**Ring-throwing competition robot**

**Who needs it and why**
- A college robotics club enters one new robot each season. It builds, drives and repairs the robot itself, often between matches.
- The robot picks foam rings off the carpet, throws them into a high goal, drops them into a low slot and ends the match hanging from a chain.
- One robot a year.

**What it must handle**
- Ring: foam, 356 mm outside, 51 mm thick, 235 g, lying up to 50 mm off the robot's centre line.
- High goal: opening 2 m above the carpet, thrown from 3 m away.
- Low slot: 650 to 1,100 mm above the carpet, with the robot against the wall.
- Chain: 1,200 mm high at its ends, sagging to 720 mm in the middle. The robot must drive under it anywhere, then hang from it clear of the carpet and stay up without power.

**Driving**
- Moves in any direction without turning first.
- 5 m/s top speed, and 3 m/s within the first second.
- Ready at slot height within 1 s of the command.

**League limits**
- Frame at most 3,050 mm round, without bumpers.
- At most 56.7 kg without battery and bumpers.
- Never above 1,219 mm, and never more than 305 mm beyond the frame.
- Padded bumpers all round, to meet other robots' bumpers, which lie 50 to 190 mm above the carpet.
- Supply: the league's 12 V, 18 Ah battery (181 x 77 x 167 mm, 5.8 kg) behind a 120 A main breaker.

**Use**
- Indoors on carpet, in matches of 150 s with hard knocks.
- Battery changed within two minutes, without tools.

**Workshop and suppliers**
- The club has saws, lathe, mill, router, printers and sewing machines. Local firms do sheet work, welding, machining, gear cutting, casting, moulding, heat treatment and coating.

**Design reasoning**

## What the brief fixes

I budget 61 kg with battery and bumpers, a weight of 598 N. That sets the cases:

- Driving: 61 kg × 3 m/s² = 183 N at the carpet.
- Hanging: about 300 N on each of two cords.
- Throwing: from 0.57 m up at 52°, a ring needs about 7 m/s to reach 2 m height at 3 m distance.

The chain sets the packaging. Everything must fold below 720 mm, yet something must then reach up to the chain.

## Choosing the layout

| Question | Chosen | Rejected | Why it loses |
|---|---|---|---|
| Moving sideways | four steered, driven wheels | four roller-rimmed wheels at 45° | each grips along one line only, so forward grip falls to 71% |
| Taking the ring | under the bumper | arm over the bumper | it must reach past 88 mm of padding and is exposed at 5 m/s |
| Raising the head | single-stage vertical lift | swinging arm | 360 mm of rise needs about 400 mm of arm, holds 9 kg × 9.81 × 0.4 m = 35 N m and turns the head as it rises |
| Reaching the chain | hooks carried up by the head, pulled by cords | separate telescopic climbers | a second lifting system for one use per match |

The frame is 700 mm square. Rings enter at the front, turn up through the middle and leave over the back.

## A 51 mm ring under a bumper

The bumper cloth ends 56 mm above the carpet, 5 mm over the ring. Two 63.5 mm rollers reach down to 44.75 mm, so they squeeze it by about 6 mm. Printed funnels lead an off-centre ring between the uprights. A 25.4 mm kicker lifts its nose, and a back roller turns it up a 58 mm wide chute. Two transfer rollers, 39 mm apart at their faces, pass it to the head. One motor drives both; a pair of equal gears reverses one side.

In the head, feed wheels push the ring between two flywheel shafts 140 mm apart. The gap between the 101.6 mm wheels is 38.4 mm. At 6,000 rpm their rims run at 32 m/s, so the 7 m/s throw uses a fraction of the speed and leaves room for slip.

## Axes: what they need and what they get

All nineteen motors are of one 60 mm brushless type, giving 0.75 N m at 40 A, with a free speed of 6,000 rpm and built-in controllers. Some carry planetary gearboxes.

| Axis | Needs | Gets |
|---|---|---|
| Drive, 5.4:1 | 183 N | 239 N, with 120 A shared by four motors |
| Steering, 15.7:1 | 150 N × 1.1 grip × 9 mm ≈ 1.5 N m | 11.7 N m |
| Lift, 10:1 on 16-tooth sprockets | 13 kg, 128 N | 461 N, 1.0 m/s |
| Head tilt, 105:1 | 9 kg at no more than 150 mm, 13 N m | 79 N m, 57 rpm |
| Winch, 25:1 | 5.5 N m | 18.8 N m, 240 rpm |

**Wheel modules.** Each wheel hangs in a fork under an 88.9 mm bore four-point bearing. Drive comes down the steering axis through spur and bevel gears, so both motors stay on the frame and the steering can turn endlessly.

**Lift.** The carriage runs on eight 608 bearings, in pairs 93 mm apart in height. With its weight taken, on the safe side, as 200 mm ahead of the tubes, the moment is 26 N m. That puts 26 / 0.093 / 2 ≈ 140 N on each loaded bearing. At full height the upper bearings' axes are 6 mm below the tube ends, so one stage gives all the stroke that fits.

**Tilt.** The sector's pitch radius is 78.75 mm, so 79 N m makes 1,000 N at the teeth, and twice that at 80 A. On 8 mm of face at module 2.5 that is roughly 240 MPa, close to the yield of 6061. The sector is therefore hardened steel.

## Hanging without power

Each polycarbonate hook sits on a flared seat and is held by magnets. The robot drives the hooks onto the chain and raises the lift, which leaves them there. It then passes under the chain and winds in. A 16-tooth ratchet on each winch holds the load with the motors dead: 5.5 N m at 18.5 mm puts about 300 N on 10 mm² of hardened tooth, only 30 MPa. A carbon rod along each side keeps the cord off the machinery inside it.

## One robot a year: materials and processes

No mould or die pays at this volume. Shapes come from flat sheet, standard tube, bar and printing.

| Pieces | Material | Process | What it asks of the shape |
|---|---|---|---|
| Rails, cross rails, lift tubes | 6061 tube, 50.8 x 25.4 x 3.2 | sawn, drilled; cross rails and lift tubes also milled | access holes for inner screws |
| Belly pan | 5052 sheet, 2 mm | laser | flat |
| Uprights, braces, arms, head plates | 6061, 5 and 8 mm | laser, bearing seats bored where needed | flat |
| Drive gears, jack shafts | 42CrMo4 | turned, hobbed, hardened, fits ground | teeth open to the hob |
| Steering and jack gears | 7075 | turned, hobbed | as above |
| Hex shafts | 7075 bar | sawn, ends tapped | no shoulders; spacers locate the parts |
| Ratchets, pawls | 42CrMo4 | laser, hardened | flat |
| Ring guides, hooks, shield | polycarbonate | routed | flat |
| Funnels, spools, roller hubs, fittings | PETG | printed | a flat face to print on |
| Bumpers | plywood, foam, cloth | sawn, cut, sewn | straight boards |

Motors, bearings, belts, chain, flywheels, bevel gears and electronics are bought, apart from a small sensor supply board.

## Wiring that moves

Each motor has its own 40 A breaker and 12 AWG pair; one CAN pair links the controllers. A 600 mm loom hangs in a U between brace and carriage. By estimate the top of the stroke uses 560 mm of it. A second free loop follows the head's tilt.

## Building and servicing it

1. Close the lift shaft, intake and transfer between the cross rails, then add pan and outer rails.
2. Fit the electronics while the deck is open.
3. Raise the lift tubes and braces, then bolt on the four wheel modules.
4. Fit the lift drive and mast.
5. Run in the carriage with its finished head, and close the chains.
6. Lower the bumper ring and bracket it to the rails.

For a new battery the panel pulls off its hook-and-loop pads, the strap opens and the plug comes apart, all by hand. The idlers slide 4 mm to tighten the lift chains.

## Check against the brief

| Target | Verdict |
|---|---|
| Frame 3,050 mm round | met: 2,816 mm over the corner guards |
| 56.7 kg | about 50 kg by budget; to be weighed |
| 1,219 mm high | met on the carpet: 1,158 mm, lift up and head tilted; its height on the chain, while it winds in with the lift up, has to be worked out |
| 305 mm beyond the frame | met: 30 mm, as the head swings |
| Under the chain at 720 mm | met: 701 mm with the lift down, 19 mm to spare |
| Bumpers all round | met: boards 57 to 184 mm up, facing the others' 50 to 190 mm |
| Ring 50 mm off centre | funnels cover it; to be tested |
| High goal | wheel speed is ample, 32 m/s for a 7 m/s throw; aim to be tested |
| Low slot | height reached: the ring's centre crosses the bumper face about 850 mm up, between 650 and 1,100 mm; placing to be tested |
| Any direction | met: all four wheels steer without end stops |
| 5 m/s | 5.9 m/s unloaded; to be tested |
| 3 m/s in 1 s | 3.9 m/s² before losses; to be tested |
| Slot height in 1 s | 0.35 s lift + 0.22 s tilt at free speed; to be tested |
| Battery and breaker | met: two angles stand 77 mm apart for the battery, and one 120 A breaker feeds everything |
| Hard knocks | to be tested |
| 150 s match | 120 A throughout is 5 Ah of 18 Ah; to be tested |
| Battery change | no tools: met; two minutes to be tested |
| Repair between matches | five screws hold each wheel module; repair times to be tested |
| Hang clear, without power | ratchets hold; **missed at the chain's middle**, not shown further out |

On the last point, I estimate that the robot hangs tilted by 40°. The front bumper is then about 640 sin 40° + 400 cos 40° ≈ 720 mm below the chain. Further out, where the chain is 800 to 900 mm high, 80 to 180 mm is left, less the chain's extra sag under load. That sag has to be worked out from the chain's span and length before I can say that the robot hangs clear there. The chain also slopes there, so the two hooks, 470 mm apart, have to be set one after the other; that is to be tested. To clear the carpet at the middle too, the chain must come to rest further forward on the robot, nearer above its centre of gravity: at 30° the same sum gives about 670 mm. How far forward, with the chain's extra sag under load, has to be worked out; the lowered head's motors fill the space just ahead of the present place, so it must miss them, and it may take room from the chute.

Other trade-offs:

- The uprights clear the carpet by only 5 mm. Whether that outlasts tread wear and deep pile is open; if not, the kicker and its bearings must sit higher.
- The lift has no brake and sinks onto rubber buffers without power. Whenever hands go under the raised carriage, a removable 8 mm steel pin through each lift tube must hold it. The pins go in with the lift driven to the top; then the main breaker is opened and the carriage settles 3 mm onto them, with 128 / 2 = 64 N on each. At other times they sit in the posts of the wire duct, because a pin left in a lift tube blocks the lift.
- The head may tilt only after the lift has risen, or its hook posts meet the lift tubes.
- Running play lets the head nod by about 0.3°.
- The moving loom has only about 40 mm to spare.
- The pawls are released by hand. Under load that would drop 61 kg, so four people must first lift the robot until both cords are slack. A rule alone doesn't close this hazard: the winches still need a device that keeps a loaded pawl from being lifted. The model below still lacks this device and the chain's new resting place; both hold up its release.
- The hooks need a proof load before the first match.

design.py (build123d, millimetres) builds the pieces and their assembly, and ends with product, the parts list, where each made piece names the folder of its shop programs. Its other words: bodies: what moves as one, the first standing still; joins: how the copies of a body hold; joints: a tree, each at 0 in the pose drawn; stops: copies that meet at the end of a range; couples: gears, screws, belts and cables; followers: pushed along until they touch; rolls: how it runs on the floor; springs: their two ends; cables: drawn only; order: each copy with the way it comes from, and how far; show: about six seconds of the product at work; along: threaded on before the wire is fixed; yearly: how many are made in a year; spec: the ratings, loads, sizes and flows of such a product; drives: what moves each axis; tools: tool points with their payload. Part 1 of 5:

FILE: design.py
"""Ring-shooting competition robot: swerve chassis, floor intake, lift, pivoting flywheel head and two winches."""
import math
from contextlib import contextmanager

from build123d import *


# ---------------------------------------------------------------- plane geometry
def polar(r, angle, at=(0, 0)):
    return at[0] + r * math.cos(math.radians(angle)), at[1] + r * math.sin(math.radians(angle))


def heading(a, b):
    return math.degrees(math.atan2(b[1] - a[1], b[0] - a[0]))


def meet(a, ra, b, rb):
    """The point ra from a and rb from b, to the left of the line from a to b."""
    d = math.dist(a, b)
    return polar(ra, heading(a, b) + math.degrees(math.acos((ra * ra + d * d - rb * rb) / (2 * ra * d))), a)


def ring(r, count, start=0, at=(0, 0)):
    return [polar(r, start + 360 * k / count, at) for k in range(count)]


def tangent(a, ra, b, rb):
    """The outward direction of the line that touches two circles, on the right of the way from a to b."""
    return heading(a, b) - math.degrees(math.acos((ra - rb) / math.dist(a, b)))


def centres(r1, r2, length):
    """The distance between two wheels of these pitch radii that a loop of this length spans."""
    c = length / 2
    for _ in range(30):
        a = math.asin((r1 - r2) / c)
        c = (length - r1 * (math.pi + 2 * a) - r2 * (math.pi - 2 * a)) / (2 * math.cos(a))
    return c


def pitch_radius(teeth):
    return teeth * BELT_PITCH / (2 * math.pi)


def span(belt):
    return centres(pitch_radius(belt[0]), pitch_radius(belt[1]), belt[2])


def sprocket_radius(teeth):
    return CHAIN_PITCH / 2 / math.sin(math.pi / teeth)


def chain_span(chain):
    return centres(*[n * CHAIN_PITCH / (2 * math.pi) for n in chain[:2]], chain[2] * CHAIN_PITCH)


def chain_lie(chain, way):
    """A chain from a sprocket with a seat on +x to one toward way: the lean of its runs, their length and the first roller's place in pitches, and the second sprocket's turn."""
    lean = math.degrees(math.asin((sprocket_radius(chain[0]) - sprocket_radius(chain[1])) / chain_span(chain)))
    run, first = chain_span(chain) * math.cos(math.radians(lean)) / CHAIN_PITCH, (way + 90 - lean) * chain[0] / 360 % 1
    return lean, run, first, way + 90 - lean - (first - run) % 1 * 360 / chain[1]


def mesh(turn, teeth, toward, mate_teeth):
    """The angle of a gear that lies toward this direction from one that stands at turn."""
    return toward + 180 + 180 / mate_teeth - (turn - toward) * teeth / mate_teeth


# ---------------------------------------------------------------- sizes; side views are (x, z)
SIDES = (-1, 1)  # near, far
UP, DOWN, ACROSS = (0, 0, 1), (0, 0, -1), (0, 1, 0)
M3, M4, M5, M6, M8 = 3, 4, 5, 6, 8
PITCHES = {M3: 0.5, M4: 0.7, M5: 0.8, M6: 1, M8: 1.25}
CLEAR3, CLEAR4, CLEAR5, SNUG5, SNUG8, RIVET_HOLE, PILOT_HOLE = 3.4, 4.5, 5.5, 5.2, 8.2, 4.9, 3.3
TAP_DEPTH, SHORT_TAP, TAP_RELIEF, EDGE = 14, 12, 2.5, 0.4
END_GAP = 0.5  # a shaft ends this far inside what it carries, so that its end screw clamps the stack
RIVET_NUT_HOLE, RIVET_NUT_HEAD, CLIP_BAND = 7, 1, 1.4
TUBE_H, TUBE_W, WALL, THIN_WALL = 50.8, 25.4, 3.2, 1.6  # 2 x 1 inch tube
PLATE, GUSSET, SKIN = 5, 3, 2
HEX, HEX_BORE = 12.7, 12.85  # 1/2 inch hex shaft
HEX_RING, HEX_IN, HEX_OUT = 28.575, 6, 2  # flanged hex bearing FR8: its outside, and its reach under and over the plate's face
SMALL_RING, WHEEL_RING, COLUMN_RING, PIVOT_RING, TIGHT = 16, 22, 24, 37, 0.01  # outsides of the bearings F688, 6900 and F608, 6802, F6805
HEX_SEAT, SMALL_SEAT, WHEEL_SEAT, COLUMN_SEAT, PIVOT_SEAT = [d - TIGHT for d in (HEX_RING, SMALL_RING, WHEEL_RING, COLUMN_RING, PIVOT_RING)]
GEARBOX_SEAT = HEX_RING + 0.2
BAR, SPACER_D, SPACER_BORE, PILLAR_D, PILLAR_BORE = 12.7, 19, 15, 10, 6
BELT_PITCH, BELT_W, BELT_BACK, BELT_LAND, BELT_TOOTH, PULLEY_W = 5, 9, 1.17, 0.57, 1.9, 12  # HTD 5M
SMALL, LARGE = 18, 24  # pulley teeth
MODULE = 1.25  # of all spur gears but the head's sector and its pinion
CHAIN_PITCH, CHAIN_IN, CHAIN_W, CHAIN_H, CHAIN_ROLLER, CHAIN_PIN, SPROCKET_T = 6.35, 3.18, 6.4, 6, 3.3, 2.3, 2.8  # ANSI 25 (04C) roller chain
MOTOR_D, MOTOR_L, MOTOR_PILOT, MOTOR_BOLTS = 60, 75, 19.05, 50.8  # CIM-pattern face
MOTOR_SHAFT, SPLINE_ROOT, SPLINE_TEETH, SPLINE_PLAY, COLLAR_D, COLLAR_L, COLLAR_BORE = 8, 6.9, 15, 0.08, 11, 2, 8.2  # 8 mm motor spline
SHAFT_L = 31.5  # as sold; spacers fill what a pinion or pulley leaves of it
PILOT_SEAT, GEARBOX_L, OUTPUT_SHOULDER, OUTPUT_L = 19.2, 40, 7, 45

# chassis
HALF, DECK = 350, 115
RAIL_Z = DECK - TUBE_H / 2
PAN_TOP = DECK - TUBE_H
RAIL_MID, RAIL_IN = HALF - TUBE_W / 2, HALF - TUBE_W
RAIL_HALF = 243  # the rails stop short of the wheels
CROSS_IN = 194
CROSS_MID, CROSS_OUT = CROSS_IN + TUBE_W / 2, CROSS_IN + TUBE_W
RAIL_RIVETS, CROSS_RIVETS, DOUBLER_RIVETS = (-150, 0, 150), (-250, -100), (100, 135, 170, 235)
ROLLER_WINDOWS, RELIEF_D, RELIEF_DEPTH = ((-78, 86), (247, 320)), 34, 8  # room for the intake rollers and their bearings
DOUBLER_X, HEAD_ROOM_D = (ROLLER_WINDOWS[0][1] + 1, ROLLER_WINDOWS[1][0] - 1), 14  # the plate under the battery, and its holes round the pan's screws
GUARD_LONG, GUARD_SHORT, GUARD_Z, GUARD_H, GUARD_RIVET, GUARD_RADIUS, GUARD_CORNER = 150, 132, 85, 160, (231, 98), 4, 12

# swerve modules: plates in (u, v) from the steering axis toward the corner
WHEEL_AT, WHEEL_D, WHEEL_W, HUB_D, TREAD_W, LIP_D = 283, 101.6, 38, 90, 35, 94
AXLE_Z = WHEEL_D / 2
MAIN_T, MOTOR_PLATE_Z, MOTOR_PLATE_T = 8, 170, 6
MAIN_TOP, MOTOR_Z = DECK + MAIN_T, MOTOR_PLATE_Z + MOTOR_PLATE_T
RING_BORE, RING_D, RING_W, RING_LIP, RING_CLAMP = 88.9, 101.6, 6.35, 97, 93  # four-point bearing 3.5 x 4 inch
RING_SCREWS = ring(54.5, 5, 45)
DRIVE_TEETH, COLUMN_TEETH, BEVEL_TEETH, BEVEL_MODULE = (14, 42), (30, 18), (15, 45), 1.5
STEER_TEETH, JACK_TEETH, TRANSFER_TEETH, STEER_PINION_W = (13, 37), (16, 88), 32, 9
DRIVE_AT = polar(sum(DRIVE_TEETH) * MODULE / 2, 45)
JACK_AT = polar(sum(JACK_TEETH) * MODULE / 2, 225)
STEER_AT = polar(sum(STEER_TEETH) * MODULE / 2, 45, JACK_AT)
BEVEL_AT = (0, sum(COLUMN_TEETH) * MODULE / 2)
FORK_TOP, FORK_IN, FORK_T, FORK_HALF, FORK_GAP, FORK_SCREW = 110, 24, 10, 26, 15.5, 21
FORK_SCREWS = [(a * FORK_SCREW, b * (FORK_IN + FORK_T / 2)) for a in SIDES for b in SIDES]
STEER_GEAR_Z, STEER_GEAR_TOP, COLUMN_GEAR_Z, DRIVE_GEAR_Z, JACK_GEAR_Z, GEAR_W = 124, 130, 132, 144, 159, 8
COLUMN_D, COLUMN_TOP, COLUMN_SPACER, MAGNET_D, MAGNET_L = 15, 160, (18, 16), 6.35, 12.7
FINE_PRESS, PRESS, TURNED_PRESS = 0.02, 0.03, 0.05  # ground seats to 8, larger ground seats, turned seats
BEVEL_BACK, BEVEL_SCREWS, PINION_TOE, HUB_WEB, HUB_HOLES, HUB_HOLE_D = 13, ring(18, 3, 90), 76.4, -15, ring(30, 6), 18
WHEEL_BEARING_W, HUB_SHOULDER, AXLE_D, AXLE_COLLAR, END_FLOAT, BEVEL_FLANGE = 6, 9, 10, 13, 0.1, 1.5
CROWN_D, CROWN_H, CROWN_SLOTS = 66, 16, 18  # the slotted collar at each motor's foot
PILLARS = [(56, -38), (57, 57), (-38, 56), (-69.5, -69.5)]
RAIL_BOLTS, CROSS_BOLT = (-55, -80), -78
MODULE_BOLTS = [(RAIL_MID - WHEEL_AT, v) for v in RAIL_BOLTS] + [(u, RAIL_MID - WHEEL_AT) for u in RAIL_BOLTS] + [(CROSS_BOLT, CROSS_BOLT)]
ENCODER_SCREWS = ring(13, 2, 135)
MAIN_OUTLINE = [(67, 67, 8), (-88, 67, 4), (-88, 42, 4), (-60, 42, 4), (-60, -45, 8), (-88, -70, 6), (-88, -88, 8), (-70, -88, 6), (-45, -60, 8), (42, -60, 4), (42, -88, 4), (67, -88, 4)]
MOTOR_OUTLINE = [(65, 65, 8), (-46, 65, 8), (-56, -36, 15), (-80, -69, 6), (-69, -80, 6), (-36, -56, 15), (65, -46, 8)]

# bumpers
BOARD_IN, BOARD_T, BUMPER_Z, BUMPER_H, FOAM_D, FOAM_BORE, CLOTH = 356, 18, 57, 127, 63.5, 19, 1
BOARD_OUT, BUMPER_TOP, SEAM = BOARD_IN + BOARD_T, BUMPER_Z + BUMPER_H, BOARD_IN - CLOTH
FOAM_L, CORNER_FOAM_D, CORNER_FOAM_L, CLOTH_RETURN = 732, 55, 76, 20
ANGLE_LEG, ANGLE_L, ANGLE_HOLE, ANGLE_PITCH, BRACKETS = 30, 60, BOARD_IN - RAIL_MID, 36, (-70, 70)
BRACKET_Z = DECK + RIVET_NUT_HEAD
BRACKET_SCREWS = [x + a * ANGLE_PITCH / 2 for x in BRACKETS for a in SIDES]
CORNER_SCREW_Z = (BUMPER_Z + 32, BUMPER_TOP - 32)
STRAPS, STRAP_W, STRAP_T, STRAP_SCREW_Z, STRAP_PITCH, STRAP_PLATE_H = (-127, 175), 45, 1.5, 142, 22, 26
TEE_HOLE, STITCH_ROWS, THREAD_D = 6.5, (84, 74, 64, 54, 28, 18, 8), 0.8  # the rows lie at these angles round the bumper's shoulder
COVER_PATH = [(-CLOTH / 2, BUMPER_H - CLOTH_RETURN), (-CLOTH / 2, BUMPER_H + CLOTH / 2, CLOTH), (BOARD_T + FOAM_D + CLOTH / 2, BUMPER_H + CLOTH / 2, FOAM_D / 2),
              (BOARD_T + FOAM_D + CLOTH / 2, -CLOTH / 2, FOAM_D / 2), (-CLOTH / 2, -CLOTH / 2, CLOTH), (-CLOTH / 2, CLOTH_RETURN)]
STRAP_PATH = [(-0.75, 55), (-0.75, 100, 2), (-2.5, 106, 2), (-2.5, 130.25, 2), (84.75, 130.25, 34.25), (84.75, 85)]
STRAP_LOOP_PATH = [(40, 128.75), (83.25, 128.75, 32.75), (83.25, -50, 6), (99, -50, 6), (99, 10, 30), (86.25, 70, 10), (86.25, 131.75, 35.75), (40, 131.75)]

# intake and transfer
UPRIGHT_IN = CROSS_IN - PLATE
INTAKE_D, ROLLER_D, KICKER_D, ROLLER_HALF, HUB_FLANGE, HUB_SPIGOT = 63.5, 50.8, 25.4, 176, 3, 15
INTAKE_BELT, KICKER_BELT, BACK_BELT, LEFT_BELT, RIGHT_BELT = (SMALL, SMALL, 365), (SMALL, SMALL, 215), (SMALL, SMALL, 230), (SMALL, LARGE, 400), (SMALL, LARGE, 500)
INNER_ROLLER, OUTER_ROLLER, KICKER, ROLLER_ACCESS_D = (52, 76.5), (281, 76.5), (-19, 24), 17  # the 51 mm ring is squeezed by 6 on the floor and by 7 at the kicker
INTAKE_MOTOR = meet(INNER_ROLLER, span(INTAKE_BELT), OUTER_ROLLER, span(INTAKE_BELT))
BACK_ROLLER = polar(span(KICKER_BELT), 117.5, KICKER)  # takes the ring's nose off the kicker and drives it up the chute
KICKER_MOTOR = polar(span(BACK_BELT), 107, BACK_ROLLER)
LOW_ROLLERS = [BACK_ROLLER, INNER_ROLLER, OUTER_ROLLER]
LEFT_ROLLER, RIGHT_ROLLER = (-46, 339), (41, 361)
TRANSFER_MOTOR = polar(span(RIGHT_BELT), 239.5, RIGHT_ROLLER)
REVERSER = meet(TRANSFER_MOTOR, TRANSFER_TEETH * MODULE, LEFT_ROLLER, span(LEFT_BELT))
CHUTE_LEFT, CHUTE_RIGHT, GUIDE_HALF, GUIDE_SCREW = -24, 34, 174, 120
LEFT_BARS = [(CHUTE_LEFT - GUSSET - BAR / 2, z) for z in (135, 266)]
RIGHT_BARS = [(CHUTE_RIGHT + GUSSET + BAR / 2, z) for z in (135, 302)]
LEFT_GUIDE, RIGHT_GUIDE = (100, 310), (110, 328)
UPRIGHT_BOLTS, INTAKE_BOLTS = [(-88, 80), (-82, 102), (10, 104)], [(135, RAIL_Z), (220, 84)]
UPRIGHT_OUTLINE = [(-39, 5, 16), (3, 5, 16), (6, 54, 8), (76, 54, 20), (76, 135, 10), (60, 155, 10), (60, 382, 19), (17, 382, 10), (-8, 360, 10), (-66, 364, 22), (-64, 236, 10), (-118, 224, 18),
                   (-118, 194, 14), (-101, 174, 8), (-101, 70, 6), (-73, 70, 4), (-68, 56, 12), (-42, 52, 6)]
# the funnels lead a ring from beside the front wheels to between the uprights; plan view
FUNNEL_OUTLINE, FUNNEL_Z, FUNNEL_POSTS, FUNNEL_POST_D = [(9, 181, 3), (217, 268, 4), (208, 286, 4), (90, 250, 10), (9, 197, 3)], (10, 50), [(104, 240), (202, 274)], 18
INTAKE_OUTLINE = [(122, 72, 6), (256, 72, 6), (262, 49, 16), (300, 49, 16), (316, 80, 10), (316, 182, 8), (268, 182, 8), (250, 140, 15), (205, 140, 15), (185, 186, 14), (142, 186, 14), (122, 130, 10)]
SUPPORT_Y, SUPPORT_SCREWS = 216, [(-76, 226), (-40, 219)]
SUPPORT_OUTLINE = [(-84, 233, 7), (-76, 206, 6), (-74, 177, 8), (-33, 177, 8), (-33, 227, 7)]
LOOP_T, LOOP_OUTLINE = 16, [(27, 298, 6), (62, 292, 10), (94, 330, 12), (80, 356, 12), (66, 343, 10)]
LOOP_WINDOW = [(63, 301, 3), (87, 331, 7), (78, 346, 6), (63, 327, 3)]

# lift
LIFT_X, LIFT_TOP, STROKE = -294.6, 604, 360
LIFT_BACK, LIFT_FRONT = LIFT_X - TUBE_H / 2, LIFT_X + TUBE_H / 2
LIFT_CHAIN, MOTOR_CHAIN, LIFT_CHAIN_Y = (16, 16, 170), (20, 18, 52), 186  # teeth, teeth and links
LIFT_SHAFT, ACCESS_D, SCREW_ACCESS_D = (LIFT_X, RAIL_Z), 19, 11
IDLER, IDLER_TAKE_UP = polar(chain_span(LIFT_CHAIN), 90, LIFT_SHAFT), 4
LIFT_MOTOR, LIFT_MOTOR_Y, TORQUE_POST = polar(chain_span(MOTOR_CHAIN), 31, LIFT_SHAFT), 121, (-226, 96)
ANCHOR_Z, ANCHOR_H, ANCHOR_W, ANCHOR_LINKS, ANCHOR_HOLE = RAIL_Z + 10.5 * CHAIN_PITCH, 25, 20, 3, 2.4
PIN_L, STOP_D, BUFFER_D, BUFFER_H, BUFFER_STUD, BUFFER_BUSH, BUFFER_Y, BUFFER_BLOCK = 12, 16, 25, 20, 18, 9.36, 181, (30, 25, 35)  # the lift's rubber stops
STOP_SLEEVE_D = 20  # the polyurethane sleeves that catch the carriage at the top
HIGH_STOP = (LIFT_X, ANCHOR_Z + ANCHOR_H / 2 + STOP_SLEEVE_D / 2 + STROKE)
LIFT_PIN = (8, 40)  # diameter and length of the pins that hold the raised carriage
LIFT_PIN_AT = (LIFT_X + 5, ANCHOR_Z + STROKE - ANCHOR_H / 2 - LIFT_PIN[0] / 2 - 3)  # 3 below the raised chain anchor
LIFT_SWITCH, HEAD_SWITCH, SWITCH_L, SWITCH_GAP, SWITCH_NUT = (-274, 139), (-193, 464), 30, 2, 4  # home switches
BRACE_BOLTS, BRACE_RIVETS, TOP_RIVETS = [(-311, 556), (-288, 556)], [(-180, 80), (-180, 102), (-132, 80), (-132, 102)], [(-263, z) for z in (534, 547, 560)]
BASE_RIVETS, BASE_TUBE_RIVETS = [(-314, 103), (-314, 76), (-262, 76), (-262, 103)], [(-310, 132), (-279, 132), (LIFT_X, 156)]
BASE_OUTLINE = [(-323, 68, 4), (-252, 68, 4), (-252, 112, 4), (-269, 114, 2), (-269, 166, 5), (-320, 166, 5)]
BRACE_OUTLINE = [(-192, 70, 5), (-119, 70, 5), (-119, 205, 10), (-131, 222, 10), (-131, 272, 4), (-143, 275, 4), (-240, 568, 14), (-320, 568, 4), (-320, 544, 4), (-269, 544, 4), (-266, 515, 12), (-240, 445, 30), (-192, 273, 30)]
TOP_OUTLINE = [(-326, 544, 4), (-278, 544, 4), (-273, 525, 4), (-254, 525, 4), (-254, 570, 4), (-326, 570, 4)]
TIES, TIE_H, TIE_X, TIE_END, TIE_EAR, TIE_RIVETS = (262, 450), 75, -346, -305, 44, [(-312, z) for z in (38, 53, 68)]
TIE_PATH = [(TIE_END, -CROSS_OUT - GUSSET / 2), (TIE_X, -CROSS_OUT - GUSSET / 2, GUSSET), (TIE_X, CROSS_OUT + GUSSET / 2, GUSSET), (TIE_END, CROSS_OUT + GUSSET / 2)]
LOOM_PLATE_OUTLINE, LOOM_SCREWS, LOOM_HOLES = [(-290, 236, 4), (-243, 236, 4), (-248, 292, 4), (-290, 292, 4)], [(-279, 255), (-279, 280)], [(-255, 254), (-255, 279)]
TAB_OUTLINE, TAB_RIVETS = [(-234, 472, 3), (-232, 452, 3), (-219, 436, 3), (-208, 447, 3), (-212, 472, 3)], [(-217, 465), (-217, 450), (-228, 465)]
ROD_START, ROD_SLOPE, ROD_D, THIN_ROD_D, THIN_ROD_L, ROD_FROM, ROD_L = (-324, 277), -6, 16, 12, 150, 118, 350
ROD_BOLT, KEEPER_T, KEEPER_BOLTS = (-333, 277), 25, [(-171, 240), (-146, 238)]
REST_AT, REST_L, REST_T = (LIFT_BACK + 2, 577), 46, 9
ROD_Y = CROSS_OUT + PLATE + KEEPER_T / 2
KEEPER_OUTLINE = [(-191, 231, 3), (-131, 231, 3), (-131, 276, 3), (-191, 276, 3)]
GUARD_PLATE_OUTLINE = [(-180, 228, 3), (-155, 228, 4), (-155, 204, 2), (-141, 204, 2), (-141, 263, 3), (-190, 263, 3)]
WINCH, SPOOL_D, SPOOL_CORE, SPOOL_L, CORD_D = (-140, 172), 42, 24, 34, 3
# the winch's ratchet, about the winch's axis
RATCHET_TEETH, RATCHET_TIP, RATCHET_ROOT, RATCHET_T, RATCHET_LEAD, PAWL_PIVOT, BUSH_D, BUSH_FLANGE = 16, 20, 17, 4, 3, (-24, -28), 10, 1.6
PAWL_BACK, SPRING_Z, SPRING_D, SPRING_WIRE, SPRING_TURNS, SPRING_L = -28, -11, 6, 0.5, 6, 14
PAWL_OUTLINE = [(-RATCHET_ROOT - 0.45, 0), (-22, 0, 2), (PAWL_BACK, -6, 2), (PAWL_BACK, SPRING_Z + 1.2), (PAWL_BACK - 3, SPRING_Z + 1.2), (PAWL_BACK - 3, SPRING_Z - 1.2), (PAWL_BACK, SPRING_Z - 1.2),
                (PAWL_BACK, -18, 3), (-32, -22, 4), (-32, -36, 8), (-16, -36, 8), (-16, -22, 6), (-20, -9, 4)]
SPRING_SEAT, SEAT_SCREWS = (-50, -36, 14, 8), [(-43, SPRING_Z + a * 9) for a in SIDES]  # from x, to x, half its length, thickness
LOOM_D, HEAD_LOOM_D, CLIP_LEG, LOOM_AT, LOOM_POST_L = 20, 15, 8, (-228, 412), 90  # the moving loom and its clips
BRACE_CLIP = polar(LOOM_D / 2 + CLIP_LEG, 0, LOOM_AT)
ARM_CLIP, ARM_CLIP_LEAN, HEAD_CLIP_TURN = (-243, 392), 15, 45  # these two clips lay the head's loom in a loop below the flywheel's shaft
LOOM_BEND_Z = 212  # the loom hangs 600 long from clip to clip, with slack for the whole stroke

# carriage
ARM_IN, ARM_T, CARRIAGE_Z, CARRIAGE_L, PLUG_L = 166, 8, 130, 295, 108
ARM_OUT, CARRIAGE_IN = ARM_IN + ARM_T, ARM_IN - TUBE_W
RUNNER_D, RUNNER_W, RUNNER_HUB, POST_L, POST_D, GUIDE_D, GUIDE_PLAY, RUNNER_PLAY = 22, 7, 12, 22, 16, 30, 0.4, 0.25  # the runners are 608 bearings
RUNNERS = [(x, z) for x in (LIFT_BACK - RUNNER_D / 2 - RUNNER_PLAY, LIFT_FRONT + RUNNER_D / 2 + RUNNER_PLAY) for z in (145, 238)]
ANCHOR_BOLTS, RUNNER_BOLT, ARM_BOLTS = [(LIFT_X, ANCHOR_Z + a * 7) for a in SIDES], (LIFT_X, 228), [(LIFT_X, 345), (LIFT_X, 415)]
ANCHOR_BLOCK_T = LIFT_CHAIN_Y - GUSSET / 2 - ARM_OUT
BUFFER = (RUNNERS[2][0], RUNNERS[2][1] - GUIDE_D / 2 - BUFFER_H)  # its foot; the lower side guide lands on it
BUFFER_SCREWS = [(BUFFER[0] + a * 9, RAIL_Z) for a in SIDES]

# head: n runs across the ring's path from the pivot, s along it
PIVOT, AIM, TILT = (-185, 525), 38, 75
HEAD_IN = 181
HEAD_OUT, CHEEK_T, HEAD_PULLEY_Y = HEAD_IN + PLATE, 3, 192


def in_head(n, s):
    return polar(s, AIM + 90, polar(n, AIM, PIVOT))


HEAD_BELT = (LARGE, LARGE, 475)
TOP_WHEEL = in_head(140, 0)
FLY_MOTOR = polar(span(HEAD_BELT), 7, PIVOT)
FEED_MOTOR = meet(TOP_WHEEL, span(HEAD_BELT), PIVOT, 87)
FEED_WHEEL = polar(span(HEAD_BELT), 6, FEED_MOTOR)
HEAD_HULL = [(TOP_WHEEL, 47), (PIVOT, 50), (FEED_MOTOR, 32), ((-18, 369), 12), (FEED_WHEEL, 47)]
HEAD_STOP, HEAD_STOP_L = polar(HEAD_HULL[2][1] + STOP_D / 2, tangent(*HEAD_HULL[1], *HEAD_HULL[2]), FEED_MOTOR), 14  # the tie between the pivot arms, on whose end sleeves the head rests
WINDOWS = [(TOP_WHEEL, 20, 40, 25), (PIVOT, 26, 42, 40), (FEED_WHEEL, 21, 40, 27)]  # centre, inner and outer radius, first spoke
FLY_D, FLY_W, FLY_HUB_D, WHEEL_SPACER = 101.6, 50.8, 76, 26
FLOOR_N, ROOF_N, FLOOR, ROOF, FLOOR_BARS, ROOF_BARS = 41, 105, (-190, -48), (-132, -48), (-178, -75), (-122, -58)  # the feed wheels squeeze the ring by 7 on the floor
HEAD_BARS = [in_head(FLOOR_N - GUSSET - BAR / 2, s) for s in FLOOR_BARS] + [in_head(ROOF_N + GUSSET + BAR / 2, s) for s in ROOF_BARS]
HOLE_ROWS = [in_head(106, 40 - BAR * k) for k in range(15)] + [in_head(30, -52 - BAR * k) for k in range(14)]
SHIELD_POSTS, SHIELD_HOLES, HEAD_SCREWS = [(-13, 589), (28, 534), (28, 406)], [(19, 595), (39, 589), (62, 558)], HOLE_ROWS[:1]
SHIELD_OUTLINE = [(-172, 680, 4), (-152, 658, 10), (-65, 642, 30), (-24, 588, 8), (18, 528, 10), (58, 490, 20), (58, 445, 20), (20, 414, 6), (22, 398, 6), (118, 398, 24), (118, 450, 60), (80, 590, 150),
                  (40, 662, 100), (-40, 700, 130), (-115, 702, 130)]
CHEEK_OUTLINE = [(-119, 511, 3), (-77, 543, 5), (-174, 669, 36), (-334, 668, 28), (-334, 614, 10), (-200, 614, 20)]
CHEEK_SCREWS, CHEEK_HOLES, CHEEK_TIE = [(-143, 606), (-164, 591), (-112, 565), (-117, 529)], [(-128, 586), (-148, 571)], (-305, 640)
HOOK_POSTS, HOOK_POST_L, HOOK_T, HOLDER_T = [(-276, 648), (-255, 648)], 40, 6, 10
# the hook sits on a flared seat and hangs by two pairs of magnets, which let go at about 10 N
HOOK_SEAT_T, HOOK_SEAT_X, HOOK_SEAT_Z, HOOK_FLARE, HOOK_TRAVEL, HOOK_MAGNET = HOOK_T + 0.6, (-287, -243), (640, 665), 35, 28, (4, 3)
HOOK_MAGNETS = [(HOOK_SEAT_X[0] + 6, HOOK_SEAT_Z[0]), (HOOK_SEAT_X[1] - 6, HOOK_SEAT_Z[0])]
DISC, DISC_D, SHIM, SHIM_D = (-265.5, 655), 66, (-265.5, 645), 38
HOOK_Y = HEAD_OUT + CHEEK_T + HOOK_POST_L + GUSSET
HOLDER_Y = HOOK_Y + HOOK_SEAT_T + SKIN
HOOK_OUTLINE = [(-328, 665, 22), (-328, 621, 8), (-314, 607, 8), (-274, 603, 5), (-258, 614, 10), (-217, 613, 16), (-202, 591, 18), (-222, 570, 12), (-253, 570, 3), (-253, 551, 3), (-184, 551, 22), (-186, 667, 28)]
CORD_HOLES, HOOK_HOLES = [(-316, 648), (-316, 620)], [(-201, 644), (-196, 610), (-244, 560)]
HOLDER_OUTLINE = [(-305, 623, 2), (-274, 634, 30), (-243, 637, 20), (-222, 655, 15), (-219, 676, 4), (-232, 677, 2), (-235, 667, 4), (-245, 667, 4), (-248, 676, 2), (-306, 673, 10)]
TILT_TEETH, TILT_MODULE, TILT_WAY, SECTOR_T, SECTOR_PITCHES, SECTOR_HUB = (63, 15), 2.5, 243, 8, (-15.25, 2.25), 27  # the head's sector gear
TILT_MOTOR = polar(sum(TILT_TEETH) * TILT_MODULE / 2, TILT_WAY, PIVOT)
HUB_BOLTS, HUB_TURN, PIVOT_D, PIVOT_GROOVE, PIVOT_CLIP_W = 20, 322, 25, 23.9, 1.3  # DIN 471 groove for 25
PIVOT_CLIP_Y = ARM_OUT - 5.5 - PIVOT_CLIP_W

# mast, panel and electronics
MAST_X, MAST_Y, MAST_D, MAST_FOOT, MAST_TOP, SOCKET_Z, SOCKET_H, SLIP = 290, 178, 16, 130, 572, 125, 50, 0.3
SOCKET_SCREWS = [(MAST_X + a * 14, SOCKET_Z + SOCKET_H / 2 + a * 12) for a in SIDES]
ELBOW_SEAT, LAMP_Z, LAMP_AT, REEL_Z, RADIO_Z, CAMERA_Y, CAMERA_TILT = 12, 522, (-34, -22), 455, 401, (-110, 90), -62
PANEL_FROM, PANEL_SLOPE, PANEL_L, PANEL_HALF, PANEL_PADS, PAD_SIZE = (70, 359), -8.4, 211, 191, (12, 200), (18, 11, 3)
PANEL_BRACKET_T, PANEL_BRACKET_SCREWS = 11, [(42, 322), (52, 331)]
CAMERA_OUTLINE, CAMERA_RIVETS = [(-321, 399, 3), (-266, 399, 3), (-303, 466, 10), (-304, 479, 2), (-321, 479, 2)], [(-309, 406), (-281, 407), (-285, 421)]
CAMERA_WEB, CAMERA_PLATE_T = [(-321, 466, 2), (-303, 466, 2), (-299, 500, 6), (-314, 538), (-318, 538), (-329, 487)], 4
LIFT_CAMERAS = [((-308, -256, 440), (-0.7, 0.66, -0.27), (1, 0, -1)), ((-321, -246, 512), (-0.98, 0, 0.21), UP)]  # each board's middle, the way it looks, and its length
CAMERA_HOLES, CAMERA_PILOT = ring(19.8, 2, 45), 1.8
DUCT, DUCT_Y, DUCT_Z, DUCT_W, DUCT_H, DUCT_POSTS = (-65, 110), -311, 165, 26, 40, (-40, 28)
DUCT_PIN = (6, 60)  # the hole in each post that stows a lift pin
BLOCKS, SHEAVE_D = {-1: (198, -250, 449), 1: (132, 250, 479)}, 15
BATTERY, BATTERY_AT, BATTERY_STRAP_W = (77, 181, 167), (155.5, 66.5), 25
BATTERY_ANGLE, BATTERY_ANGLE_L = (ANGLE_LEG, 80, 4), 70  # foot, height and wall
PLUG, PLUG_AT, PLUG_SCREWS = (36.5, 40.5, 15.9), (10, 205), [(-9.55, 0), (9.55, 0)]  # half of a mated SB50 battery connector
BATTERY_ANGLES = [BATTERY_AT[0] + a * BATTERY[0] / 2 for a in SIDES]
STAND_X, STAND_W, STAND_Y, STAND_TOP, STAND_FOOT = 100, 146, (-150, -50), 242, 22
STAND_PATH = [(STAND_Y[0] - STAND_FOOT, PAN_TOP + SKIN / 2), (STAND_Y[0], PAN_TOP + SKIN / 2, SKIN), (STAND_Y[0], STAND_TOP - SKIN / 2, SKIN), (STAND_Y[0] + 34, STAND_TOP - SKIN / 2)]
STAND_RIVETS = [(STAND_X + x, y) for x in (20, STAND_W - 20) for y in (STAND_Y[0] - 15, STAND_Y[1] + 15)]
CONTROLLER_AT, HUB_AT, BREAKER_AT, GYRO_AT, COMPUTER_AT, BOARD_AT = (STAND_X + STAND_W / 2, sum(STAND_Y) / 2), (-180, 0), (50, 272), (-101, 0), (175, sum(STAND_Y) / 2), (225, 2)
CONTROLLER_SCREWS, HUB_SCREWS, BREAKER_SCREWS, GYRO_SCREWS, COMPUTER_SCREWS = [(-50, -30), (50, 30)], [(-45, -100), (45, 100)], [(-28, -16), (28, 16)], [(-15, -15), (15, 15)], [(-40, -22), (40, 22)]
BOARD, BOARD_HOLES, BOARD_LIFT = (36, 56, 1.6), [(a * 13, b * 23) for a in SIDES for b in SIDES], 8
BEAM = in_head(70, -68)  # the light beam across the ring's path

# turned pieces: the outside and the bore as (diameter, from, to) along the axis
DECK_STEPS = [(RING_CLAMP, FORK_TOP, DECK), (RING_BORE, DECK, DECK + RING_W)], [(COLUMN_D, FORK_TOP, DECK + RING_W)]
STEER_GEAR_STEPS = [(RING_CLAMP, DECK + RING_W, STEER_GEAR_Z), ((JACK_TEETH[1] + 2) * MODULE, STEER_GEAR_Z, STEER_GEAR_TOP), (17.8, STEER_GEAR_TOP, COLUMN_GEAR_Z)], [(COLUMN_D + 0.05, DECK + RING_W, COLUMN_GEAR_Z)]
CLIP_Z, CLIP_GROOVE, CLIP_W = DRIVE_GEAR_Z + GEAR_W, 14.3, 1.1  # DIN 471 groove for 15
COLUMN_STEPS = [(20, FORK_TOP - 2, FORK_TOP), (COLUMN_D + TURNED_PRESS, FORK_TOP, DECK + RING_W - 1), (COLUMN_D - 0.01, DECK + RING_W - 1, COLUMN_TOP)], [(6.4, COLUMN_TOP - MAGNET_L, COLUMN_TOP)]
COLUMN_GEAR_STEPS = ([((COLUMN_TEETH[0] + 2) * MODULE, COLUMN_GEAR_Z, COLUMN_GEAR_Z + 7), (33, COLUMN_GEAR_Z + 7, DRIVE_GEAR_Z), (30 + PRESS, DRIVE_GEAR_Z, CLIP_Z)],
                     [(COLUMN_SEAT, COLUMN_GEAR_Z, COLUMN_GEAR_Z + 5), (22, COLUMN_GEAR_Z + 5, CLIP_Z - 5), (COLUMN_SEAT + 0.02, CLIP_Z - 5, CLIP_Z)])  # the upper seat closes by 0.02 under the pressed drive gear
DRIVE_GEAR_STEPS = [((DRIVE_TEETH[1] + 2) * MODULE, DRIVE_GEAR_Z, CLIP_Z)], [(30, DRIVE_GEAR_Z, CLIP_Z)]
PLANET_Z = STEER_GEAR_TOP + BEVEL_FLANGE
PLANET_STEPS = [(11, PLANET_Z, COLUMN_GEAR_Z), ((COLUMN_TEETH[1] + 2) * MODULE, COLUMN_GEAR_Z, COLUMN_GEAR_Z + 7)], [(7, PLANET_Z, COLUMN_GEAR_Z + 7)]
BEVEL_SHAFT_STEPS = [(8 + FINE_PRESS, PINION_TOE + END_GAP, 90), (11, 90, FORK_TOP - BEVEL_FLANGE), (8, FORK_TOP - BEVEL_FLANGE, PLANET_Z), (7 + FINE_PRESS, PLANET_Z, COLUMN_GEAR_Z + 7)], []
JACK_SHAFT_STEPS = [(8, MAIN_TOP - 4, MAIN_TOP + 1), (10.4, MAIN_TOP + 1, STEER_GEAR_Z + 0.5), ((JACK_TEETH[0] + 2) * MODULE, STEER_GEAR_Z + 0.5, STEER_GEAR_TOP + 1), (12, STEER_GEAR_TOP + 1, JACK_GEAR_Z),
                    (10 + PRESS, JACK_GEAR_Z, MOTOR_PLATE_Z - 1.3), (8, MOTOR_PLATE_Z - 1.3, MOTOR_PLATE_Z + 4)], []
JACK_GEAR_STEPS = [((STEER_TEETH[1] + 2) * MODULE, JACK_GEAR_Z, JACK_GEAR_Z + GEAR_W)], [(10, JACK_GEAR_Z, JACK_GEAR_Z + GEAR_W)]
WHEEL_HUB_STEPS = ([(LIP_D, -WHEEL_W / 2, WHEEL_W / 2)],
                   [(80, -WHEEL_W / 2, HUB_WEB), (WHEEL_SEAT, HUB_WEB, -HUB_SHOULDER), (19, -HUB_SHOULDER, HUB_SHOULDER), (WHEEL_SEAT, HUB_SHOULDER, BEVEL_BACK), (80, BEVEL_BACK, WHEEL_W / 2)])
AXLE_STEPS = [(AXLE_COLLAR, -FORK_IN, HUB_WEB), (AXLE_D - 0.01, HUB_WEB, FORK_IN)], []
AXLE_SPACER_L = FORK_IN - HUB_SHOULDER - WHEEL_BEARING_W - END_FLOAT
PIVOT_HUB_STEPS = ([(PIVOT_D - 0.01, PIVOT_CLIP_Y - 1.7, ARM_OUT + 1.5), (28.4, ARM_OUT + 1.5, HEAD_IN - PLATE), (50, HEAD_IN - PLATE, HEAD_IN)],
                   [(20.5, PIVOT_CLIP_Y - 1.7, HEAD_IN - 1.5), (HEX_RING + 0.1, HEAD_IN - 1.5, HEAD_IN)])
PAWL_BUSH_STEPS = [(14, 0, BUSH_FLANGE), (BUSH_D, BUSH_FLANGE, BUSH_FLANGE + RATCHET_T + 0.4)], [(SNUG5, 0, BUSH_FLANGE + RATCHET_T + 0.4)]
RUNNER_POST_STEPS = [(POST_D + 0.06, 0, POST_L - 1), (RUNNER_HUB, POST_L - 1, POST_L)], [(SNUG8, 0, POST_L)]
GUIDE_STEPS = [(GUIDE_D, 0, CROSS_IN - ARM_OUT - GUIDE_PLAY)], [(POST_D, 0, CROSS_IN - ARM_OUT - GUIDE_PLAY)]
IDLER_POST_L = CROSS_IN - LIFT_CHAIN_Y - RUNNER_W / 2
IDLER_POST_STEPS = [(24, 0, IDLER_POST_L - 1), (RUNNER_HUB, IDLER_POST_L - 1, IDLER_POST_L)], [(SNUG8, 0, IDLER_POST_L)]
PILLAR_L, SUPPORT_POST_L, TUBE_SPACER_L = MOTOR_PLATE_Z - MAIN_TOP, SUPPORT_Y - CROSS_IN, TUBE_W - 2 * WALL - 0.2
ROLLER_SHAFT_L, LIFT_SHAFT_L = 2 * (CROSS_IN + HEX_OUT), 2 * (CROSS_IN + HEX_IN)
LONG_SHAFT_L = ROLLER_SHAFT_L + PULLEY_W
TRANSFER_GEAR_W = 6
REVERSER_SHAFT_L = LONG_SHAFT_L + PULLEY_W + TRANSFER_GEAR_W
FLY_SPACER_L = 2 * (HEAD_OUT - HEX_IN - WHEEL_SPACER - FLY_W)
LIFT_SPROCKET_Y = LIFT_MOTOR_Y + OUTPUT_SHOULDER
LIFT_SPACERS = (LIFT_SPROCKET_Y - HEX_IN - HEX_OUT + LIFT_CHAIN_Y - PULLEY_W / 2, LIFT_CHAIN_Y - PULLEY_W / 2 - LIFT_SPROCKET_Y - PULLEY_W)


# ---------------------------------------------------------------- sketches and features
def rounded(corners):
    """A polygon of (x, y, corner radius)."""
    points, edges, ends = [Vector(c[0], c[1]) for c in corners], [], []
    for k, corner in enumerate(corners):
        p, r = points[k], corner[2] if len(corner) > 2 else 0
        a, b = (points[k - 1] - p).normalized(), (points[(k + 1) % len(points)] - p).normalized()
        half = math.radians(a.get_angle(b)) / 2
        ends.append((p + a * (r / math.tan(half)), p + (a + b).normalized() * (r / math.sin(half) - r), p + b * (r / math.tan(half))) if r else (p, p, p))
    for (start, middle, end), following in zip(ends, ends[1:] + ends[:1]):
        if (start - end).length > 1e-6:
            edges.append(Edge.make_three_point_arc(start, middle, end))
        if (end - following[0]).length > 1e-6:
            edges.append(Edge.make_line(end, following[0]))
    return Face(Wire(edges))


def oblong(x0, x1, y0, y1, r=0):
    return rounded([(x0, y0, r), (x1, y0, r), (x1, y1, r), (x0, y1, r)])


def disc(d, at=(0, 0)):
    return Face(Wire.make_circle(d / 2, Plane(origin=at)))


def hexagon(flats):
    return rounded(ring(flats / math.sqrt(3), 6))


def hull(circles):
    """The outline stretched round circles (centre, radius), listed anticlockwise."""
    ways, edges = [tangent(*a, *b) for a, b in zip(circles, circles[1:] + circles[:1])], []
    for k, (at, r) in enumerate(circles):
        to, to_r = circles[(k + 1) % len(circles)]
        sweep = (ways[k] - ways[k - 1]) % 360
        edges += [Edge.make_three_point_arc(*[polar(r, ways[k - 1] + sweep * f, at) for f in (0, 0.5, 1)]), Edge.make_line(polar(r, ways[k], at), polar(to_r, ways[k], to))]
    return Face(Wire(edges))


def strip(path, t):
    """The section of a bent sheet along its middle line of (x, y, inside radius)."""
    points, sides = [Vector(c[0], c[1]) for c in path], ([], [])
    for k, p in enumerate(points):
        a = (p - points[k - 1] if k else points[1] - p).normalized()
        b = (points[k + 1] - p).normalized() if k + 1 < len(points) else a
        left = (a + b).normalized().rotate(Axis.Z, 90) * (t / 2 / math.cos(math.radians(a.get_angle(b)) / 2))
        for side, way in zip(sides, (1, -1)):
            q = p + left * way
            side.append((q.X, q.Y, path[k][2] + t * (a.cross(b).Z * way < 0) if len(path[k]) > 2 else 0))
    return rounded(sides[0] + sides[1][::-1])


def sectors(at, inner, outer, first, count=5, spoke=6, r=3):
    """The windows between the spokes of a wheel."""
    with BuildSketch(mode=Mode.PRIVATE) as windows:
        Circle(outer)
        Circle(inner, mode=Mode.SUBTRACT)
        with PolarLocations(outer / 2 + 1, count, first):
            Rectangle(outer + 2, spoke, mode=Mode.SUBTRACT)
        fillet(windows.vertices(), r)
    return [Pos(*at) * face for face in windows.sketch.faces()]


def flank_angle(teeth, module, r, backlash):
    """Half the angle that a 20 degree involute tooth takes at radius r."""
    involute, base = (lambda a: math.tan(a) - a), teeth * module / 2 * math.cos(math.radians(20))
    return math.degrees((math.pi / 2 - backlash / module) / teeth + involute(math.radians(20)) - involute(math.acos(base / max(r, base))))


def gear(teeth, module=MODULE, backlash=0.1):
    """A spur gear's outline, with a tooth on +x."""
    tip, root = (teeth / 2 + 1) * module, (teeth / 2 - 1.25) * module
    start = max(root, teeth * module / 2 * math.cos(math.radians(20)))
    flank, edges = [(r, flank_angle(teeth, module, r, backlash)) for r in (start, 0.55 * start + 0.45 * tip, tip)], []
    for k in range(teeth):
        a, step, foot = 360 * k / teeth, 360 / teeth, flank[0][1]
        rise, fall = [polar(r, a - h) for r, h in flank], [polar(r, a + h) for r, h in flank[::-1]]
        edges += [Edge.make_three_point_arc(*rise), Edge.make_line(rise[2], fall[0]), Edge.make_three_point_arc(*fall), Edge.make_line(polar(root, a + foot), polar(root, a + step - foot))]
        if start > root:
            edges += [Edge.make_line(polar(root, a - foot), rise[0]), Edge.make_line(fall[2], polar(root, a + foot))]
    return Face(Wire(edges))


def spline(play=0):
    """The section of a motor's shaft, with a tooth on +x."""
    tooth = [(SPLINE_ROOT, -7), (MOTOR_SHAFT, -3.5), (MOTOR_SHAFT, 3.5), (SPLINE_ROOT, 7)]
    return rounded([polar(d / 2 + play, 360 * k / SPLINE_TEETH + a + math.copysign(math.degrees(play / d), a)) for k in range(SPLINE_TEETH) for d, a in tooth])


def slab(faces, z0, z1, mode=Mode.ADD, on=Plane.XY):
    """Extrudes a sketch from z0 to z1."""
    faces = faces if isinstance(faces, list) else [faces]
    extrude([on.offset(z0) * face for face in faces], amount=z1 - z0, dir=on.z_dir, mode=mode)


def pocket(faces, z0, z1, on=Plane.XY):
    slab(faces, z0, z1, Mode.SUBTRACT, on)


def holes(points, d, z0=-1, z1=20, on=Plane.XY):
    pocket([disc(d, p) for p in points], z0, z1, on)


def spin(profile, mode=Mode.ADD, on=Plane.XY, arc=360):
    """Revolves a profile of (r, z) or (r, z, corner radius)."""
    section = Plane(on.origin, x_dir=on.x_dir, z_dir=-on.y_dir)
    revolve(section * rounded(profile), Axis(on.origin, on.z_dir), arc, mode=mode)


def tapped(at, out, d=M5, depth=TAP_DEPTH):
    """A blind thread, with its core hole and the drill's point."""
    core = round(d - PITCHES[d], 1) / 2
    spin([(0, 0), (d / 2, 0), (d / 2, -depth), (core, -depth), (core, -depth - TAP_RELIEF), (0, -depth - TAP_RELIEF - 0.6 * core)], Mode.SUBTRACT, Plane(at, z_dir=out))


def contour(steps, way=1):
    """A stepped outside (way 1) or bore (way -1) as (r, z), with a lead-in on each edge that stands out."""
    points = []
    for k, (d, z0, z1) in enumerate(steps):
        rises = [way * (d - steps[j][0]) / 2 if 0 <= j < len(steps) else 1 for j in (k - 1, k + 1)]
        c0, c1 = [EDGE if rise > EDGE + 0.05 and z1 - z0 > 1.5 else 0 for rise in rises]
        points += [(d / 2 - way * c0, z0), (d / 2, z0 + c0), (d / 2, z1 - c1), (d / 2 - way * c1, z1)]
    return [p for k, p in enumerate(points) if not k or p != points[k - 1]]


def turned(steps):
    outside, bore = steps
    z0, z1 = outside[0][1], outside[-1][2]
    spin([(0, z0), *contour(outside), (0, z1)])
    if bore:
        spin([(0, bore[0][1]), *(contour(bore, -1) if bore[0][1] == z0 else [(bore[0][0] / 2, z) for z in bore[0][1:]]), (0, z1)], Mode.SUBTRACT)


def hobbed(teeth, z0, z1, module=MODULE):
    """Cuts the gaps of a spur gear."""
    pocket(Face(disc((teeth + 4) * module).outer_wire(), [gear(teeth, module).outer_wire()]), z0, z1)


def groove(d, z0, z1):
    spin([(d / 2, z0), (d, z0), (d, z1), (d / 2, z1)], Mode.SUBTRACT)


def motor_face(at, turn=90, pilot=PILOT_SEAT, on=Plane.XY):
    holes([at], pilot, on=on)
    holes(ring(MOTOR_BOLTS / 2, 2, turn, at), CLEAR5, on=on)


def shifted(points, by):
    return [(p[0] + by[0], p[1] + by[1]) for p in points]


def box_tube(length, wall):
    """Tube along z, 50.8 in x and 25.4 in y."""
    slab(oblong(-TUBE_H / 2, TUBE_H / 2, -TUBE_W / 2, TUBE_W / 2), 0, length)
    pocket(oblong(wall - TUBE_H / 2, TUBE_H / 2 - wall, wall - TUBE_W / 2, TUBE_W / 2 - wall), 0, length)


def rail_tube(half):
    """Tube along x, on edge, its middle on the origin."""
    slab(oblong(-TUBE_W / 2, TUBE_W / 2, -TUBE_H / 2, TUBE_H / 2), -half, half, on=Plane.YZ)
    pocket(oblong(WALL - TUBE_W / 2, TUBE_W / 2 - WALL, WALL - TUBE_H / 2, TUBE_H / 2 - WALL), -half, half, on=Plane.YZ)


# ---------------------------------------------------------------- chassis
def make_rail():
    with BuildPart() as rail:
        rail_tube(RAIL_HALF)
        holes([(a * (WHEEL_AT + v), 0) for a in SIDES for v in RAIL_BOLTS], CLEAR5, -TUBE_H, TUBE_H)
        holes([(x, 0) for x in RAIL_RIVETS], RIVET_HOLE, -TUBE_H, 0)
        holes([(x, 0) for x in BRACKET_SCREWS], RIVET_NUT_HOLE, 0, TUBE_H)
        holes([(a * GUARD_RIVET[0], GUARD_RIVET[1] - RAIL_Z) for a in SIDES], RIVET_HOLE, 0, TUBE_W, Plane.XZ)
    return rail.part


def make_cross_rail(s):
    """Its outer wall lies toward s. Screws bear on its inner wall, and are reached through the outer one."""
    screws = shifted(UPRIGHT_BOLTS + INTAKE_BOLTS + BUFFER_SCREWS + [TORQUE_POST] * (s > 0), (0, -RAIL_Z))
    with BuildPart() as rail:
        rail_tube(RAIL_IN)
        holes([(a * (WHEEL_AT + CROSS_BOLT), s * (WHEEL_AT + CROSS_BOLT - CROSS_MID)) for a in SIDES], CLEAR5, -TUBE_H, TUBE_H)
        holes([(x, 0) for x in CROSS_RIVETS + DOUBLER_RIVETS], RIVET_HOLE, -TUBE_H, 0)
        holes(screws, CLEAR5, *sorted((0, s * TUBE_W)), Plane.XZ)
        holes(screws, SCREW_ACCESS_D, *sorted((0, -s * TUBE_W)), Plane.XZ)
        holes(shifted(BRACE_RIVETS + BASE_RIVETS, (0, -RAIL_Z)), RIVET_HOLE, *sorted((0, -s * TUBE_W)), Plane.XZ)
        holes([(LIFT_X, 0)], HEX_SEAT, *sorted((0, s * TUBE_W)), Plane.XZ)
        holes([(LIFT_X, 0)], ACCESS_D, *sorted((0, -s * TUBE_W)), Plane.XZ)  # the shafts slide out through these
        holes(shifted(LOW_ROLLERS, (0, -RAIL_Z)), ROLLER_ACCESS_D, *sorted((0, -s * TUBE_W)), Plane.XZ)
        holes(shifted(LOW_ROLLERS, (0, -RAIL_Z)), RELIEF_D, *sorted((s * (TUBE_W / 2 - RELIEF_DEPTH), s * TUBE_W)), Plane.XZ)
    return rail.part

def strap_slots():
    return [Pos(BATTERY_AT[0], BATTERY_AT[1] + a * (BATTERY[1] / 2 + 1)) * oblong(-14, 14, -2, 2, 1) for a in SIDES]


PAN_RIVETS = [p for s in SIDES for p in [(x, s * RAIL_MID) for x in RAIL_RIVETS] + [(s * RAIL_MID, y) for y in RAIL_RIVETS] + [(x, s * CROSS_MID) for x in CROSS_RIVETS]]
PAN_DOUBLER_RIVETS = [(x, s * CROSS_MID) for s in SIDES for x in DOUBLER_RIVETS]
BATTERY_BOLTS = [(x + a * ANGLE_HOLE, BATTERY_AT[1] + b * BATTERY_ANGLE_L / 3) for x, a in zip(BATTERY_ANGLES, SIDES) for b in SIDES]
DUCT_FEET = [(x + a * 8, DUCT_Y) for x in DUCT_POSTS for a in SIDES]


def make_belly_pan():
    notch = [(HALF, 238, 3), (326, 238, 3), (326, 223, 5), (223, 223, 10), (223, 326, 5), (238, 326, 3), (238, HALF, 3)]
    outline = [(*polar(math.hypot(x, y), heading((0, 0), (x, y)) + 90 * k), r) for k in range(4) for x, y, r in notch]
    bays = [(x0, x1, *sorted((s * 232, s * 296))) for x0, x1 in ((-185, -70), (-60, 0)) for s in SIDES] + [(10, 90, -296, -232)]
    bays += [(-316, -246, y, y + 82) for y in (-182, -88, 6, 100)] + [(-236, -88, -184, -122), (-160, -88, 122, 184), (-214, -130, -86, -4), (-214, -130, 4, 86)]
    with BuildPart() as pan:
        slab(rounded(outline), 0, SKIN)
        pocket([oblong(x0, x1, -CROSS_IN - RELIEF_DEPTH, CROSS_IN + RELIEF_DEPTH, 5) for x0, x1 in ROLLER_WINDOWS], -1, 3)
        for x0, x1, y0, y1 in bays:  # two triangles and a diagonal rib
            pocket([rounded([(x0, y0, 5), (x1 - 8, y0, 5), (x0, y1 - 8, 5)]), rounded([(x1, y1, 5), (x0 + 8, y1, 5), (x1, y0 + 8, 5)])], -1, 3)
        pocket(strap_slots(), -1, 3)
        holes(PAN_RIVETS + PAN_DOUBLER_RIVETS + STAND_RIVETS, RIVET_HOLE)
        holes([(a * (WHEEL_AT + u), b * (WHEEL_AT + v)) for a in SIDES for b in SIDES for u, v in MODULE_BOLTS], CLEAR5)
        holes(BATTERY_BOLTS + shifted(HUB_SCREWS, HUB_AT) + shifted(BREAKER_SCREWS, BREAKER_AT) + [(x, s * y) for s in SIDES for x, y in FUNNEL_POSTS], CLEAR5)
        holes(DUCT_FEET, CLEAR4)
        holes(shifted(GYRO_SCREWS, GYRO_AT) + shifted(COMPUTER_SCREWS, COMPUTER_AT) + shifted(BOARD_HOLES, BOARD_AT), CLEAR3)
    return pan.part


def make_pan_doubler():
    """Spans the cross rails under the battery; the ring slides under it."""
    with BuildPart() as plate:
        slab(oblong(*DOUBLER_X, -CROSS_OUT, CROSS_OUT, 5), 0, PLATE)
        pocket(strap_slots(), -1, 6)
        holes(PAN_DOUBLER_RIVETS, RIVET_HOLE)
        holes(BATTERY_BOLTS, CLEAR5)
        holes(STAND_RIVETS + shifted(COMPUTER_SCREWS, COMPUTER_AT) + [(WHEEL_AT + CROSS_BOLT, s * (WHEEL_AT + CROSS_BOLT)) for s in SIDES], HEAD_ROOM_D)
        holes(shifted(BOARD_HOLES, BOARD_AT), HEAD_ROOM_D / 2)
    return plate.part


def guard_path(hand):
    return [(-hand * GUARD_LONG, SKIN / 2), (hand * SKIN / 2, SKIN / 2, GUARD_RADIUS), (hand * SKIN / 2, -GUARD_SHORT)]


def make_corner_guard(hand):
    with BuildPart() as guard:
        slab(strip(guard_path(hand), SKIN), 0, GUARD_H)
        fillet([edge for edge in guard.edges().group_by(Axis.Z)[-1] if abs(edge.length - SKIN) < 0.01], GUARD_CORNER)
        holes([(hand * (GUARD_RIVET[0] - HALF), GUARD_RIVET[1] - GUARD_Z)], RIVET_HOLE, -5, 5, Plane.XZ)
        holes([(GUARD_RIVET[0] - HALF, GUARD_RIVET[1] - GUARD_Z)], RIVET_HOLE, -5, 5, Plane.YZ)
    return guard.part


# ---------------------------------------------------------------- swerve module
def make_main_plate():
    with BuildPart() as plate:
        slab(rounded(MAIN_OUTLINE), 0, MAIN_T)
        holes([(0, 0)], RING_LIP)
        holes([(0, 0)], RING_D, 0, RING_W)
        holes([JACK_AT], SMALL_SEAT)
        holes(RING_SCREWS + PILLARS, M5)
        holes(MODULE_BOLTS, CLEAR5)
    return plate.part


def make_motor_plate():
    with BuildPart() as plate:
        slab(rounded(MOTOR_OUTLINE), 0, MOTOR_PLATE_T)
        motor_face(DRIVE_AT, 135)
        motor_face(STEER_AT, 135)
        holes([JACK_AT], SMALL_SEAT)
        holes(PILLARS, CLEAR5)
        holes(ENCODER_SCREWS, CLEAR3)
        pocket([rounded([(50, -34, 4), (52, -6, 4), (12, -38, 4)]), rounded([(-34, 50, 4), (-38, 12, 4), (-6, 52, 4)])], -1, 9)
    return plate.part


def make_fork_deck():
    with BuildPart() as deck:
        turned(DECK_STEPS)
        holes([BEVEL_AT, (0, -BEVEL_AT[1])], WHEEL_SEAT, FORK_TOP, STEER_GEAR_TOP)
        holes(FORK_SCREWS, CLEAR5, FORK_TOP, STEER_GEAR_TOP)
    return deck.part


def make_steering_gear():
    with BuildPart() as wheel:
        turned(STEER_GEAR_STEPS)
        hobbed(JACK_TEETH[1], STEER_GEAR_Z, STEER_GEAR_TOP)
        holes([BEVEL_AT, (0, -BEVEL_AT[1])], WHEEL_SEAT, FORK_TOP, COLUMN_GEAR_Z)
        holes(FORK_SCREWS, CLEAR5, FORK_TOP, COLUMN_GEAR_Z)
    return wheel.part


def make_column():
    with BuildPart() as column:
        turned(COLUMN_STEPS)
        groove(CLIP_GROOVE, CLIP_Z, CLIP_Z + CLIP_W)
    return column.part


def toothed_step(steps):
    """The widest step of a gear's blank."""
    return max(steps[0])[1:]


def make_column_gear():
    with BuildPart() as wheel:
        turned(COLUMN_GEAR_STEPS)
        hobbed(COLUMN_TEETH[0], *toothed_step(COLUMN_GEAR_STEPS))
    return wheel.part


def make_drive_gear():
    with BuildPart() as wheel:
        turned(DRIVE_GEAR_STEPS)
        hobbed(DRIVE_TEETH[1], *toothed_step(DRIVE_GEAR_STEPS))
    return wheel.part


def make_bevel_shaft_gear():
    with BuildPart() as wheel:
        turned(PLANET_STEPS)
        hobbed(COLUMN_TEETH[1], *toothed_step(PLANET_STEPS))
    return wheel.part


def make_jack_gear():
    with BuildPart() as wheel:
        turned(JACK_GEAR_STEPS)
        hobbed(STEER_TEETH[1], *toothed_step(JACK_GEAR_STEPS))
    return wheel.part


def make_jack_shaft():
    with BuildPart() as shaft:
        turned(JACK_SHAFT_STEPS)
        hobbed(JACK_TEETH[0], *toothed_step(JACK_SHAFT_STEPS))
    return shaft.part


def make_bevel_shaft():
    with BuildPart() as shaft:
        turned(BEVEL_SHAFT_STEPS)
        tapped((0, 0, PINION_TOE + END_GAP), (0, 0, -1), depth=SHORT_TAP)
    return shaft.part


def make_fork():
    with BuildPart() as fork:
        slab(rounded([(-FORK_HALF, FORK_TOP), (-FORK_HALF, 72, 20), (-10, AXLE_Z - 12, 9), (10, AXLE_Z - 12, 9), (FORK_HALF, 72, 20), (FORK_HALF, FORK_TOP),
                      (FORK_GAP, FORK_TOP), (FORK_GAP, 70, 6), (-FORK_GAP, 70, 6), (-FORK_GAP, FORK_TOP)]), 0, FORK_T)
        holes([(0, AXLE_Z)], SNUG5)
        for a in SIDES:
            tapped((a * FORK_SCREW, FORK_TOP, FORK_T / 2), (0, 1, 0), depth=SHORT_TAP)
    return fork.part


def make_axle():
    with BuildPart() as axle:
        turned(AXLE_STEPS)
        for a in SIDES:
            tapped((0, 0, a * FORK_IN), (0, 0, a), depth=SHORT_TAP)
    return axle.part


def make_wheel_hub():
    with BuildPart() as hub:
        turned(WHEEL_HUB_STEPS)
        groove(HUB_D, -TREAD_W / 2, TREAD_W / 2)
        holes(HUB_HOLES, HUB_HOLE_D, -WHEEL_W, WHEEL_W)
        for p in BEVEL_SCREWS:
            tapped((*p, BEVEL_BACK), (0, 0, 1), M4, 10)
    return hub.part
